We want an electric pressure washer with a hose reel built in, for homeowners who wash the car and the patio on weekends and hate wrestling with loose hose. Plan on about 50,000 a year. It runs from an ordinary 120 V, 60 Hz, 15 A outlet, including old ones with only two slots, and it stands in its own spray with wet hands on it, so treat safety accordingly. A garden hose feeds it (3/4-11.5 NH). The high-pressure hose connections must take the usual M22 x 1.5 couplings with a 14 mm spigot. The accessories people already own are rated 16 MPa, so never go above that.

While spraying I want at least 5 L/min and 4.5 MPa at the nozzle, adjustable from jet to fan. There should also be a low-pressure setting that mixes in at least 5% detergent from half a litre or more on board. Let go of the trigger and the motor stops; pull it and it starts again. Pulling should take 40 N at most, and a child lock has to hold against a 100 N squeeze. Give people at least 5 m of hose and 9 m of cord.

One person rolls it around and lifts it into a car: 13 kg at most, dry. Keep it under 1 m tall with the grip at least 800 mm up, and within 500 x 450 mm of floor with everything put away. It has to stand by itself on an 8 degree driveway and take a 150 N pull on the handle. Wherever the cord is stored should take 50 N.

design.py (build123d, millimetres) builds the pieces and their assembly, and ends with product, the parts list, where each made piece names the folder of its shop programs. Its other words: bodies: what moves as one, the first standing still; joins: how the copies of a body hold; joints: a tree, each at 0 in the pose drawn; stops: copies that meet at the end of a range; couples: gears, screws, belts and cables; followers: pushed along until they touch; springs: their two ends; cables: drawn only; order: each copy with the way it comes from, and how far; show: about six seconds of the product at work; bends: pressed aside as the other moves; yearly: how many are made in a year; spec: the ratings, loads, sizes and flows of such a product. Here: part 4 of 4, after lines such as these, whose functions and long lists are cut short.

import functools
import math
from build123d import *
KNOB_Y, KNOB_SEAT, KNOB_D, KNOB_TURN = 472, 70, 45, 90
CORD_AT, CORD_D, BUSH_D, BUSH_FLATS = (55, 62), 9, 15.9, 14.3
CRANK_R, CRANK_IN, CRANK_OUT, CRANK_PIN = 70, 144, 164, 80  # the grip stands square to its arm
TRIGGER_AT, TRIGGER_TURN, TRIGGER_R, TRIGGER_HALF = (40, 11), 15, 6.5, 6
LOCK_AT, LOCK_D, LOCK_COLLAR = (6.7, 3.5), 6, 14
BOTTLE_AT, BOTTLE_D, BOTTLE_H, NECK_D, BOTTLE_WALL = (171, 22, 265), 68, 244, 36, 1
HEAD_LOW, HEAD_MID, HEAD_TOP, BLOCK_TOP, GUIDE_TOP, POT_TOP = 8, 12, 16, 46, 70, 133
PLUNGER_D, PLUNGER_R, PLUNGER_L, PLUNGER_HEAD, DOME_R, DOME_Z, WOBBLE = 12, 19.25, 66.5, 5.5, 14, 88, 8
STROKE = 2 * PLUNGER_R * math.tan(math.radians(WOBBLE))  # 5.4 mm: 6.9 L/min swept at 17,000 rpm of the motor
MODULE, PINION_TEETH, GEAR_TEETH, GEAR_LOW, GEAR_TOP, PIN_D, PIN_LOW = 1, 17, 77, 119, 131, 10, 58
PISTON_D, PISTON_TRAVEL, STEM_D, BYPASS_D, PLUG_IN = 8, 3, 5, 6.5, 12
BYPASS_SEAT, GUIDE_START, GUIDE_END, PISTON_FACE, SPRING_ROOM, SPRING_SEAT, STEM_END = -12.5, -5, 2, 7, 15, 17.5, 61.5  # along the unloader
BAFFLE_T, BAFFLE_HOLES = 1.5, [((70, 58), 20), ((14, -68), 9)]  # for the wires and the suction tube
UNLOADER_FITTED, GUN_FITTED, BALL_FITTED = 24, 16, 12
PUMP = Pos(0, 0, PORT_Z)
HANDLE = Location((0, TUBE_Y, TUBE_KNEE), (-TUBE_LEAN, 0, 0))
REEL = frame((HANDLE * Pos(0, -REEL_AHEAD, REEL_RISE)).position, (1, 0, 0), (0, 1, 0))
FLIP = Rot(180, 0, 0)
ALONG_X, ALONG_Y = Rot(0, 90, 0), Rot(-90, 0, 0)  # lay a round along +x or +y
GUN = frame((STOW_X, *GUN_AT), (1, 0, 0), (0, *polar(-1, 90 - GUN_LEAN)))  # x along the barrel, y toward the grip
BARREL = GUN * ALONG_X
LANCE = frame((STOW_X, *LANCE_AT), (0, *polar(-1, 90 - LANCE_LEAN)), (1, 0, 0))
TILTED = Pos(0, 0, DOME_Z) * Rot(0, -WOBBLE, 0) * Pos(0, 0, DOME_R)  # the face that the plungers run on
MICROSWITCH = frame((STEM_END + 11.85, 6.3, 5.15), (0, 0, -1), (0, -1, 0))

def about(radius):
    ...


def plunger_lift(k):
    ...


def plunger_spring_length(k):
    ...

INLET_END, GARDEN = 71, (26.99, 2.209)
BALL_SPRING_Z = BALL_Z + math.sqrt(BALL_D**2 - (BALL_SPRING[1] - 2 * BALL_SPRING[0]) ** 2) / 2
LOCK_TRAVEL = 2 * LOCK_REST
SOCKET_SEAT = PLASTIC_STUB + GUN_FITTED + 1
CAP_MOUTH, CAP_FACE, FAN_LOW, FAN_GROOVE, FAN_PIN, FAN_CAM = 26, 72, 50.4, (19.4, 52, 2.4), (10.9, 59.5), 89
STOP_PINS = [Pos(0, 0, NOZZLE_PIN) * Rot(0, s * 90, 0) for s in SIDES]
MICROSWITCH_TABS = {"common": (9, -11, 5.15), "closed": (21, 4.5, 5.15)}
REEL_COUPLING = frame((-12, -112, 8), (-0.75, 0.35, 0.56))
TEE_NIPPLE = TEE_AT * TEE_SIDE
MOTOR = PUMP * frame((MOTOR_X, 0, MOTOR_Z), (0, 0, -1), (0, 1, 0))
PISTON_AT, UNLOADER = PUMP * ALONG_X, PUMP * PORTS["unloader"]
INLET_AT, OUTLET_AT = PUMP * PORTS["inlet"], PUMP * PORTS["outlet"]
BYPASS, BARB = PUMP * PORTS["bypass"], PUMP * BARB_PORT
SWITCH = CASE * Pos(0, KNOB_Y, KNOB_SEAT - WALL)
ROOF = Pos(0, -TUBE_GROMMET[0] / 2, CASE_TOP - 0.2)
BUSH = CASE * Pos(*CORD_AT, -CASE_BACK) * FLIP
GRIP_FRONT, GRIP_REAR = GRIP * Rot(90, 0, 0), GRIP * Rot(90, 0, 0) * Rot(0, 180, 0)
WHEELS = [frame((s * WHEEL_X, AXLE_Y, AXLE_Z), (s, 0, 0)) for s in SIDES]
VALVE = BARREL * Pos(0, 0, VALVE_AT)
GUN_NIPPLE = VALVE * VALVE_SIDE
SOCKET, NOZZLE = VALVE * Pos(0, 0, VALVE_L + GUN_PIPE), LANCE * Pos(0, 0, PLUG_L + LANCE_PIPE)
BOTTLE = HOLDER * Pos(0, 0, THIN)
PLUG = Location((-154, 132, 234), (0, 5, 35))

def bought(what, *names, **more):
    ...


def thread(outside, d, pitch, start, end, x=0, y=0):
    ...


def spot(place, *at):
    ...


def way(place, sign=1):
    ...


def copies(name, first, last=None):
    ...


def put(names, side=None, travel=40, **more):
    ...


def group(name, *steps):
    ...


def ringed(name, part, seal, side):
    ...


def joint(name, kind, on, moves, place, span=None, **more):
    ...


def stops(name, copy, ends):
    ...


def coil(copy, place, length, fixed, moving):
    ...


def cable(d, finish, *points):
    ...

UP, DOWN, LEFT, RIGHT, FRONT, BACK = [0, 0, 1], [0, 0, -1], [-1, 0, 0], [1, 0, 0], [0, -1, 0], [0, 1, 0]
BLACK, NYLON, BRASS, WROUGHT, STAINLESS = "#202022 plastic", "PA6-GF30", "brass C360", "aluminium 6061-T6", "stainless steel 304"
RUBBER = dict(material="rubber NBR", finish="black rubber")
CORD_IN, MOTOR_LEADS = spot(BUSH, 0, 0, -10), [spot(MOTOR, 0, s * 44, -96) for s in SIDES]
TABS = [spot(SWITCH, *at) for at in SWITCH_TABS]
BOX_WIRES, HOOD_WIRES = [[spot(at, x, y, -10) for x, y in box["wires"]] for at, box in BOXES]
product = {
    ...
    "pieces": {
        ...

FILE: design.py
        **bought("rod seal 12 x 20 x 5, NBR u-cup, 400 bar", "Water seal", "Oil seal", **RUBBER),
        **bought("FKM oil seal 10 x 22 x 7", "Shaft seal", material="rubber FKM", finish="black rubber"),
        **bought("non-return valve cartridge 10 x 10, 200 bar, stainless poppet, with O-ring", "Non-return valve", material="stainless steel", finish="stainless steel", grams=3),
        **bought("check valve cartridge 10 x 12, 200 bar, stainless poppet, with O-ring", "Suction valve", "Delivery valve", material="stainless steel", finish="stainless steel", grams=4),
        **bought("axial ball bearing 30 x 47 x 11", "Wobble race", "Wobble washer", "Thrust race", "Thrust washer", material="bearing steel 100Cr6", finish="ground steel"),
        **bought(motor := "double-insulated universal motor 120 V, 1800 W, 95 x 35 stator, shaft 10 with a flatted 8 end, spigot 20, with suction fan, thermal protector and suppression capacitor", "Motor stator", material="silicon steel", finish="grey steel", grams=1374,
                 threads=[thread(False, 5, 0.8, 0, -10, x, y) for x in (-36.5, 36.5) for y in (-9.5, 9.5)]),
        **bought(motor, "Motor rotor", material="steel", finish="copper", grams=976),
        **bought("sealed pin-plunger microswitch, normally closed, tabs 6.3, 22 A 1 hp 125 V", "Microswitch", "Microswitch button", material="pbt", finish=BLACK),
        **bought(switch := "rotary on-off switch with detent, 2-pole, 20 A 125 V, M10 bush, 6 mm D shaft", "Main switch", material="pa6", finish=BLACK, grams=22, threads=[thread(True, 10, 1, 0, 9)]),
        **bought(switch, "Switch shaft", material="acetal", finish="white plastic"),
        **bought("panel nut M10 x 1", "Switch nut", material="brass", finish="brass", threads=[thread(False, 10, 1, 0, 2)]),
        **bought("snap-in cord bush for 9 mm cord, 15.9 x 14.3 hole", "Cord bush", material="pa6", finish=BLACK),
        **bought("ground-fault mains plug 1-15P, 15 A 125 V, 5 mA, on 10.7 m of cord SJTW 14/2", "Mains plug", material="pvc", finish=BLACK, grams=160),
        **bought("conical inlet filter for garden hose, stainless mesh", "Inlet filter", material="PP", finish="grey plastic"),
        **bought("injector barb M6 with check ball, hose 4 mm", "Detergent barb", material="brass", finish="brass", threads=[thread(True, 6, 1, -9, 0)]),

        **bought(garden := "garden hose connector 3/4-11.5 NH, double female swivel, with washers", "Hose connector", material="PP", finish=BLACK, threads=[thread(False, *GARDEN, -11, 0)]),
        **bought(garden, "Connector nut", material="PP", finish=BLACK, threads=[thread(False, *GARDEN, 26, 14)]),
        **bought("high-pressure hose DN6, 200 bar, 6.1 m", "Reel hose", material="TPU", finish="black rubber"),
        **bought("high-pressure hose DN6, 200 bar, 0.8 m", "Link hose", material="TPU", finish="black rubber"),
        **bought(hose_end := "crimped hose end with swivel nut M14 x 1.5 and O-ring", "Hose nut", material="brass", finish="brass", threads=[thread(False, 14, 1.5, 0, 15)]),
        **bought(hose_end, "Hose end", material="brass", finish="brass"),
        **bought(coupling := "crimped hose coupling M22 x 1.5, 14 mm spigot with O-ring", "Coupling nut", material="pa6", finish=BLACK, threads=[thread(False, 22, 1.5, -10, 0)]),
        **bought(coupling, "Coupling tail", material="brass", finish="nickel"),
    },

    "bodies": {
        "frame": ["Rear case-1"],
        "left wheel": ["Wheel-1"],
        "right wheel": ["Wheel-2"],
        "knob": ["Knob-1", "Switch shaft-1"],
        "reel": [*copies("Reel half", 2), *copies("Drum screw", 4), *copies("Reel cover", 2), *copies("Cover screw", 8), "Crank-1", *copies("Crank washer", 2), *copies("Crank screw", 2), "Swivel sleeve-1",
                 *copies("Swivel key", 2), "Hose nut-1", "Hose end-1", "Reel hose-1", "Coupling nut-3", "Coupling tail-3"],
        "grip": ["Crank grip-1"],
        "rotor": ["Motor rotor-1", "Pinion-1", "Pinion clip-1"],
        "gear": ["Wobble plate-1", "Gear-1", *copies("Needle cup", 2), *copies("Needle cage", 2), "Wobble race-1", "Thrust race-1"],
        "washer": ["Wobble washer-1"],
        **{f"plunger {k}": [f"Plunger-{k}"] for k in (1, 2, 3)},
        "piston": ["Unloader piston-1", "Piston ring-1", "Bypass valve-1", "Stem ring-1"],
        "button": ["Microswitch button-1"],
        "gun": ["Gun shell left-1", "Gun shell right-1", *copies("Gun screw", 5), "Nose ring-1", "Valve body-1", "Valve gland-1", "Gland ring-1", "Nose seal-1", "Ball spring-1", "Hose nipple-2", "Nipple ring-2",
                "Gun pipe-1", "Pipe ring-1", "Spigot ring-1", "Gun socket-1", "Gun spring-1", "Socket washer-1"],  # the washer gives 3 mm on its spring as the lance goes in
        "trigger": ["Trigger-1"],
        "lock": ["Trigger lock-1", "Lock ring-1"],
        "pin": ["Valve pin-1", "Pin ring-1"],
        "ball": ["Valve ball-1"],
        "plug": ["Mains plug-1"],
        "nozzle": ["Nozzle cap-1", *copies("Stop pin", 2), "Nozzle sleeve-1", "Fan blade-1", *copies("Blade screw", 2), "Fan ring-1"],
        "fan": ["Fan sleeve-1", "Fan pin-1"],
    },
    "joins": [
        ["Front panel-1", "Front case-1", "stake"],  # its four tabs are folded over
        ["Knob-1", "Switch shaft-1", "press"], ["Cord bush-1", "Rear case-1", "snap"],
        *[[cap, "Axle-1", "press"] for cap in copies("Axle cap", 2)],  # they bite with spring teeth
        *[[foot, "Rear case-1", "press"] for foot in copies("Foot", 2)],
        *[[pin, "Nozzle cap-1", "press"] for pin in copies("Stop pin", 2)], ["Fan pin-1", "Fan sleeve-1", "press"],
        ["Hose end-1", "Reel hose-1", "crimp"], ["Coupling tail-3", "Reel hose-1", "crimp"], *[[tail, "Link hose-1", "crimp"] for tail in copies("Coupling tail", 2)],
        *[[part, "Cylinder block-1", "press"] for part in copies("Suction valve", 3) + copies("Delivery valve", 3)],
        ["Gear pin-1", "Pump housing-1", "press"], ["Pinion clip-1", "Motor rotor-1", "snap"], *[[part, "Wobble plate-1", "press"] for part in (*copies("Needle cup", 2), "Wobble race-1", "Thrust race-1")],
        ["Thrust washer-1", "Gear cover-1", "press"], ["Shaft seal-1", "Gear cover-1", "press"], ["Injector-1", "Pump head-1", "press"],
        ["Non-return valve-1", "Pump head-1", "press"], *[[sleeve, "Pump housing-1", "press"] for sleeve in copies("Dowel sleeve", 2)], ["Pinion-1", "Motor rotor-1", "press"], ["Gear-1", "Wobble plate-1", "press"],
        *[["Nose ring-1", f"Gun shell {side}-1", "snap"] for side in ("left", "right")],
        ["Inlet filter-1", "Inlet-1", "press"],  # pushed in by hand and pulled out for rinsing; the hose connector clamps its rim
        *[[f"Support ring-{k + 1}", part, "press"] for k in range(6) for part in ("Motor shroud-1" if k % 3 == 2 else "Pump head-1", "Front case-1" if k < 3 else "Rear case-1")],
        *[[part, "Lance pipe-1", "press"] for part in copies("Lance collar", 2)], ["Nozzle sleeve-1", "Nozzle cap-1", "press"],
        ["Lance collar-1", "Holster-1", "rests"],
        ["Bottle-1", "Bottle holder-1", "rests"], ["Bottle cap-1", "Bottle-1", "snap"],
    ],
    "joints": [
        *[joint(name, "hinge", "frame", name, at) for name, at in zip(("left wheel", "right wheel"), WHEELS)],
        joint("knob", "hinge", "frame", "knob", SWITCH * FLIP, [0, KNOB_TURN], holds_by=["Main switch-1", "Switch shaft-1"]),
        joint("reel", "hinge", "frame", "reel", REEL, holds_by=["Wave washer-1", "Reel cover-1"]),
        joint("grip", "hinge", "reel", "grip", REEL * Pos(CRANK_R, 0, CRANK_OUT)),
        joint("motor", "hinge", "frame", "rotor", MOTOR * FLIP),
        joint("gear", "hinge", "frame", "gear", PUMP * Pos(0, 0, GEAR_LOW)),
        joint("washer", "hinge", "gear", "washer", PUMP * TILTED),
        *[joint(f"plunger {k + 1}", "slide", "frame", f"plunger {k + 1}", PUMP * at, [-STROKE / 2 - plunger_lift(k), STROKE / 2 - plunger_lift(k)]) for k, at in enumerate(about(PLUNGER_R))],
        joint("unloader", "slide", "frame", "piston", PISTON_AT, [0, PISTON_TRAVEL], holds_by="load"),
        joint("button", "slide", "frame", "button", PISTON_AT * Pos(0, 0, STEM_END), [0, 2.2]),
        joint("gun", "slide", "frame", "gun", BARREL * FLIP, [0, 320], loose=True),
        joint("trigger", "hinge", "gun", "trigger", GUN * Pos(*TRIGGER_AT), [0, TRIGGER_TURN], holds_by="hand"),
        joint("lock", "slide", "gun", "lock", GUN * Pos(*LOCK_AT) * FLIP, [0, LOCK_TRAVEL], holds_by=["Lock ring-1", "Gun shell left-1"]),  # slides while the trigger is released
        *[joint(name, "slide", "gun", name, VALVE, [0, 2.6]) for name in ("pin", "ball")],
        joint("plug", "ball", "frame", "plug", PLUG, slack=True),
        joint("nozzle", "screw", "frame", "nozzle", NOZZLE, [0, 360], pitch=1.5, holds_by=["Nozzle ring-1", "Nozzle cap-1"]),
        joint("fan", "hinge", "nozzle", "fan", NOZZLE, holds_by=["Fan ring-1", "Fan sleeve-1"]),
    ],
    "stops": [
        *stops("trigger", "Trigger-1", {0: "Gun shell left-1", TRIGGER_TURN: "Gun shell left-1"}), *stops("lock", "Trigger lock-1", {0: "Gun shell right-1", LOCK_TRAVEL: "Gun shell left-1"}),
        *stops("unloader", "Bypass valve-1", {0: "Bypass seat-1", PISTON_TRAVEL: "Pump head-1"}),
        *stops("ball", "Valve ball-1", {0: "Valve gland-1"}), *stops("nozzle", "Nozzle stem-1", {0: "Nozzle cap-1", 360: "Stop pin-1"}),
    ],
    "bends": [["Fan blade-1", "Fan sleeve-1"]],
    "couples": [{"follows": "gear", "drive": "motor", "ratio": -PINION_TEETH / GEAR_TEETH, "between": ["Gear-1", "Pinion-1"]}],
    "followers": [
        *[{"joint": f"plunger {k}", "between": [f"Plunger-{k}", "Wobble washer-1"], "toward": 1} for k in (1, 2, 3)],
        {"joint": "pin", "between": ["Valve pin-1", "Trigger-1"], "toward": -1}, {"joint": "ball", "between": ["Valve ball-1", "Valve pin-1"], "toward": -1},
        {"joint": "button", "between": ["Microswitch button-1", "Unloader piston-1"], "toward": -1},
    ],
    "springs": [
        *[coil(copy, PUMP * about(PLUNGER_R)[k] * Pos(0, 0, GUIDE_TOP), plunger_spring_length(k), "frame", f"plunger {k + 1}") for k, copy in enumerate(["Raised plunger spring-1", *copies("Plunger spring", 2)])],
        coil("Unloader spring-1", PISTON_AT * Pos(0, 0, SPRING_SEAT), UNLOADER_FITTED, "piston", "frame"), coil("Ball spring-1", VALVE * Pos(0, 0, BALL_SPRING_Z), BALL_FITTED, "ball", "gun"),
    ],
    "cables": [
        cable(CORD_D, "black rubber", (spot(PLUG), way(PLUG), "plug"), ((-108, 132, 372), (0.4, 0, 1)), *[p for y in (130, 140) for p in (((0, y, 440), RIGHT), ((64, y + 2, 365), DOWN), ((0, y + 5, 270), LEFT), ((-64, y + 8, 365), UP))],
              ((0, 149, 442), RIGHT), ((72, 150, 370), DOWN), ((80, 150, 250), DOWN), ((58, 135, 75), (-0.1, -0.6, -0.8)), (spot(BUSH, 0, 0, 7), FRONT), (CORD_IN, FRONT)),
        # Double insulation: sheathed wires and no earth. Live: cord, main switch, microswitch, motor. Neutral: cord, main switch, motor
        cable(3, "black rubber", (CORD_IN, FRONT), ((64, 58, 110), UP), ((64, 58, 160), UP), ((73, 62, 250), UP), ((70, 55, 420), UP), (BOX_WIRES[2], FRONT), (TABS[2], FRONT)),
        cable(3, "white plastic", (CORD_IN, FRONT), ((60, 66, 110), UP), ((60, 66, 160), UP), ((67, 62, 250), UP), ((64, 60, 420), UP), ((10, 25, 450), (-1, -0.6, 0.3)), (BOX_WIRES[0], FRONT), (TABS[0], FRONT)),
        cable(3, "black rubber", (TABS[3], BACK), (BOX_WIRES[3], BACK), ((62, 20, 440), DOWN), ((74, 54, 250), DOWN), ((88, 44, 175), DOWN), ((87, 42, 85), DOWN), ((85, 12, 60), FRONT), (HOOD_WIRES[0], UP),
              (spot(PUMP * MICROSWITCH, *MICROSWITCH_TABS["common"]), UP)),
        cable(3, "red plastic", (spot(PUMP * MICROSWITCH, *MICROSWITCH_TABS["closed"]), DOWN), (HOOD_WIRES[1], DOWN), ((62, -48, 85), UP), ((64, -52, 200), UP), ((35, -80, 241), LEFT), ((2, -76, 243), (-1, 0.4, 0)), ((-15.5, -56, 243), BACK),
              ((-14, -33, 254), (0.3, 0.5, 0.8)), ((4, -18, 278), UP), (MOTOR_LEADS[1], UP)),
        cable(3, "white plastic", (TABS[1], BACK), (BOX_WIRES[1], BACK), ((35, 30, 430), DOWN), ((67, 55, 252), DOWN), ((52, 70, 241), (-1, 0.3, 0)), ((5, 72, 243), LEFT), ((-15.5, 56, 243), FRONT), ((-19, 35, 256), (-0.3, -0.3, 0.9)),
              ((-35, 47, 268), (-1, 0.3, 0.6)), ((-72, 44, 318), (-0.5, -0.5, 0.7)), (MOTOR_LEADS[0], UP)),
        # Suction tube, from the injector through the top of the case into the bottle
        cable(6, "white plastic", (spot(BARB, 0, 0, 11), LEFT), ((-48, -22, 100), LEFT), ((-62, -42, 125), UP), ((-30, -72, 195), (1, -0.2, 1)), ((*BAFFLE_HOLES[1][0], 248), UP), ((42, -50, 400), UP), ((36, -20, 490), (-0.4, 0.2, 1)),
              (spot(ROOF, 0, 0, -12), UP), (spot(ROOF, 0, 0, 14), UP), ((38, -12, 604), RIGHT),
              ((100, 2, 566), (1, 0.1, -0.3)), (spot(BOTTLE, 0, 0, BOTTLE_H + 8), DOWN), (spot(BOTTLE, 0, 0, 10), DOWN)),
    ],
    # Screws in tapped metal and the dome nuts get thread locker; the housing gets 340 mL of oil before the drive closes it, and the rest stays air for the oil to expand into
    "order": [
        group("gear", put("Wobble plate-1"), *[put([f"Needle cup-{k}", f"Needle cage-{k}"], UP) for k in (1, 2)], put("Gear-1", UP), put(["Wobble race-1", "Wobble washer-1"], way(TILTED, -1)), put(["Thrust race-1", "Thrust washer-1"], UP)),
        group("drive", put("Gear cover-1"), put("Shaft seal-1", DOWN), put(["Motor stator-1", "Motor rotor-1"], UP), put(copies("Sealing ring", 4), DOWN), put(copies("Motor screw", 4), DOWN), put("Pinion-1", DOWN),
              put("Pinion clip-1", FRONT, 15)),
        group("block", put("Cylinder block-1"), put(copies("Water seal", 3), UP), put(copies("Suction valve", 3) + copies("Delivery valve", 3), DOWN)),
        *[ringed(name, part, seal, side) for name, part, seal, side in (("piston", "Unloader piston-1", "Piston ring-1", LEFT), ("bypass", "Bypass valve-1", "Stem ring-1", RIGHT), ("inlet", "Inlet-1", "Port ring-1", FRONT),
                                                                        ("outlet", "Outlet-1", "Port ring-2", BACK))],
        group("seat", put("Bypass seat-1"), put("Port ring-3", RIGHT, 50), put("Seat ring-1", RIGHT)),
        group("hood", put("Switch hood-1"), put("Hood grommet-1", LEFT), put(["Microswitch-1", "Microswitch button-1"], DOWN), put(copies("Microswitch screw", 2), DOWN), put("Hood gasket-1", DOWN), put("Hood lid-1", DOWN),
              put(copies("Lid screw", 3, 4), DOWN)),
        group("head", put("Pump head-1"), put(["Chamber ring-1", "Gallery ring-1", "Non-return valve-1"], UP), put("@piston", RIGHT, 60), put("@bypass", LEFT, 70), put("@seat", LEFT, 50),
              put("Unloader spring-1", RIGHT, 60), put("Unloader cap-1", RIGHT), put("Injector-1", FRONT, 50), put("@outlet", FRONT), put("Barb washer-1", LEFT, 50), put("Detergent barb-1", LEFT, 50),
              put("@inlet", BACK), put("Inlet filter-1", BACK)),
        # The unloader is set on the test stand, before the hood goes on
        group("pump", put("Pump housing-1"), put(copies("Oil seal", 3) + copies("Dowel sleeve", 2), DOWN), put(copies("Backing ring", 3), DOWN), put("Gear pin-1", UP, 90),
              put(["Raised plunger spring-1", *copies("Plunger spring", 2)], UP, 90), put(copies("Plunger", 3), UP, 125), put("@gear", UP, 70), put("Gasket-1", UP), put("@drive", UP), put(copies("Cover bolt", 4), DOWN, 22),
              put("@block", DOWN), put("@head", DOWN), put(copies("Head bolt", 4), DOWN, 70), put("@hood", RIGHT), put(copies("Hood screw", 2), DOWN), put("Air baffle-1", UP, 140), put("Motor shroud-1", UP, 140),
              put(copies("Shroud screw", 2), UP, 20), put("Motor cap-1", UP), put(copies("Motor cap screw", 3), UP), put(copies("Support ring", 3), FRONT), put(copies("Support ring", 4, 6), BACK)),
        group("front", put("Front case-1"), put("Front panel-1", FRONT), put("Switch box-1", BACK, 70), put(["Main switch-1", "Switch shaft-1"], BACK, 90), put("Switch nut-1", FRONT), put("Knob-1", FRONT),
              put("Switch box gasket-1", BACK), put("Switch box lid-1", BACK), put(copies("Lid screw", 2), BACK), put("Tube grommet-1", BACK)),
        *[ringed(f"nipple {k}", f"Hose nipple-{k}", f"Nipple ring-{k}", way(at, -1)) for k, at in enumerate((TEE_NIPPLE, GUN_NIPPLE), 1)],
        group("swivel", put("Swivel tee-1"), put("Swivel plate-1", RIGHT), put(copies("Swivel ring", 2), RIGHT), put("Swivel sleeve-1", RIGHT), put("Swivel key-1", BACK), put("Swivel key-2", FRONT)),
        group("grip", put("Handle front-1"), put("Handle rear-1", way(GRIP_REAR)), put(copies("Handle screw", 4), way(GRIP_REAR))),
        *[group(f"post {k}", put(f"Handle tube-{k}"), put(f"Reel bracket-{k}", out), put(copies("Tube bolt", 2 * k - 1, 2 * k), out), *[put(copies(name, 2 * k - 1, 2 * k), back) for name in ("Tube washer", "Tube nut")])
          for k, out, back in ((1, LEFT, RIGHT), (2, RIGHT, LEFT))],
        group("reel", put("Reel half-1"), put("Reel half-2", RIGHT), put(copies("Drum screw", 2), LEFT, 80), put(copies("Drum screw", 3, 4), RIGHT, 80), put("Reel cover-2", RIGHT), put(copies("Cover screw", 5, 8), RIGHT),
              put("Wave washer-2", RIGHT), put("@post 2", RIGHT), put("Crank-1", RIGHT, 60), put("Crank washer-1", LEFT, 150), put("Crank screw-1", LEFT, 160), put("Crank grip-1", RIGHT, 90), put("Crank washer-2", RIGHT),
              put("Crank screw-2", RIGHT), put("Reel cover-1", LEFT), put(copies("Cover screw", 4), LEFT), put("Wave washer-1", LEFT), put("@post 1", LEFT), put("@swivel", LEFT, 80), put(copies("Plate screw", 3), LEFT),
              put("@nipple 1", DOWN), put(["Hose nut-1", "Hose end-1"], path=[[63, 0, 0], [0, 130, 0]]), put("Reel hose-1", in_place="wound"),
              put(["Coupling nut-3", "Coupling tail-3"], way(REEL * REEL_COUPLING, -1), 20), put("@grip", way(HANDLE), 60),
              put(copies("Handle bolt", 2), way(GRIP_FRONT)), put(copies("Handle nut", 2), way(GRIP_REAR))),
        ringed("pin", "Valve pin-1", "Pin ring-1", way(BARREL)), ringed("lock", "Trigger lock-1", "Lock ring-1", LEFT),
        group("gland", put("Valve gland-1"), put("Gland ring-1", way(BARREL)), put("Nose seal-1", way(BARREL))),
        group("pipe", put("Gun pipe-1"), put("Pipe ring-1", way(BARREL, -1)), put("Spigot ring-1", way(BARREL))),
        group("valve", put("Valve body-1"), put("@nipple 2", way(GUN_NIPPLE)), put("Ball spring-1", way(BARREL, -1), 50), put("Valve ball-1", way(BARREL, -1)), put("@gland", way(BARREL, -1)), put("@pin", way(BARREL, -1)),
              put("@pipe", way(BARREL))),
        group("socket", put("Gun socket-1"), put("Socket washer-1", way(BARREL, -1), 70), put("Gun spring-1", way(BARREL, -1), 70)),
        group("gun", put("Gun shell left-1"), put("@valve", RIGHT), put("Trigger-1", RIGHT), put("@lock", RIGHT), put("Gun shell right-1", RIGHT), put(copies("Gun screw", 5), RIGHT), put("Nose ring-1", way(BARREL), 220),
              put("@socket", way(BARREL), 60)),
        group("cap", put("Nozzle cap-1"), put("Fan blade-1", way(LANCE)), put(copies("Blade screw", 2), way(LANCE))),
        group("lance", put("Lance pipe-1"), put("Lance collar-1", way(LANCE, -1), 110), put("Spigot ring-2", way(LANCE, -1)), put("Lance plug-1", way(LANCE, -1), 50), put("Plug ring-1", way(LANCE, -1)),
              put("Pipe ring-2", way(LANCE)), put("Nozzle stem-1", way(LANCE)), put("Lance collar-2", way(LANCE), 120), put("Nozzle ring-1", way(LANCE)), put("@cap", way(LANCE), 60), *[put(f"Stop pin-{k}", way(NOZZLE * at)) for k, at in enumerate(STOP_PINS, 1)],
              put("Nozzle sleeve-1", way(LANCE), 80), put("Fan ring-1", way(LANCE), 50), put("Fan sleeve-1", way(LANCE), 60), put("Fan pin-1", way(NOZZLE * ALONG_Y))),
        put("Rear case-1"), put(copies("Foot", 2), DOWN, 20), put("Cord bush-1", BACK), put("Axle-1", RIGHT, 280), put("@pump", FRONT, 240), put("@front", FRONT, 160), put(copies("Case screw", 6), BACK, 130),
        put(["Hose connector-1", "Connector nut-1"], BACK),
        put("Wheel-1", LEFT), put("Wheel-2", RIGHT), put("Axle cap-1", LEFT), put("Axle cap-2", RIGHT), put("Cord hook-1", BACK), put(copies("Hook screw", 2), BACK), put("Mains plug-1", LEFT),
        put(copies("Tube support", 2), BACK, 90), put(copies("Support screw", 4), BACK, 90), put("Holster-1", LEFT), put(copies("Holster screw", 2), LEFT, 60),
        put("Bottle holder-1", RIGHT), put(copies("Holder screw", 2), RIGHT, 100), put("Bottle-1", UP, 210), put("Bottle cap-1", UP),
        put("@reel", UP, 70), put(copies("Support bolt", 2), FRONT, 45), put(copies("Support nut", 2), BACK),
        put(["Coupling nut-1", "Coupling tail-1"], DOWN, 15), put("Link hose-1", in_place="threaded"), put(["Coupling nut-2", "Coupling tail-2"], DOWN, 17),
        put("@gun", way(BARREL, -1), 320), put("@lance", path=[[v * 34 for v in way(LANCE, -1)], [-70, 0, 0]]),
    ],
    "show": [
        {"move": {"reel": 360, "grip": -360, "fan": 90}, "seconds": 1.8}, {"move": {"knob": KNOB_TURN}, "seconds": 0.5}, {"move": {"gun": 320}, "seconds": 1.2}, {"move": {"trigger": TRIGGER_TURN}, "seconds": 0.4},
        {"move": {"motor": 3600, "washer": 3600 * PINION_TEETH / GEAR_TEETH}, "seconds": 1.8, "steady": True}, {"move": {"trigger": 0, "unloader": PISTON_TRAVEL}, "seconds": 0.5},
    ],
    "spec": {
        "volts": 120, "watts": 1800, "grams": 11800, "size": [None, None, 900], "mates": [["Outlet-1", "M22x1.5"], ["Hose nipple-1", "M22x1.5"]],
        "loads": [
            *[{"in": name, "bar": 175} for name in ("Pump head-1", "Cylinder block-1", "Valve body-1")], *[{"in": name, "bar": 138} for name in ("Gun pipe-1", "Lance pipe-1", "Gun socket-1", "Lance plug-1")],
            {"on": "Handle front-1", "newtons": 150, "way": BACK}, {"on": "Cord hook-1", "newtons": 50, "way": DOWN},
        ],
        "work": [{"drive": "trigger", "by": "hand", "out": "ball", "travel": 2.4, "newtons": 240}],
        "flows": [
            {"of": "water", "bar": 138, "in": spot(INLET_AT, 0, 0, 45), "out": spot(OUTLET_AT, 0, 0, 70), "bore": 1.2},
            {"of": "water", "bar": 138, "in": spot(TEE_NIPPLE, 0, 0, 4), "out": spot(REEL * REEL_COUPLING, 0, 0, -5), "bore": 3},
            {"of": "water", "bar": 138, "in": spot(GUN_NIPPLE, 0, 0, 12), "out": spot(SOCKET, 0, 0, SOCKET_SEAT + 5), "open": {"trigger": TRIGGER_TURN}, "shut": {"trigger": 0}, "bore": 1},
            {"of": "water", "bar": 138, "in": spot(LANCE, 0, 0, 3), "out": spot(NOZZLE, 0, 0, CAP_FACE - 2), "bore": 1},
        ],
    },
}
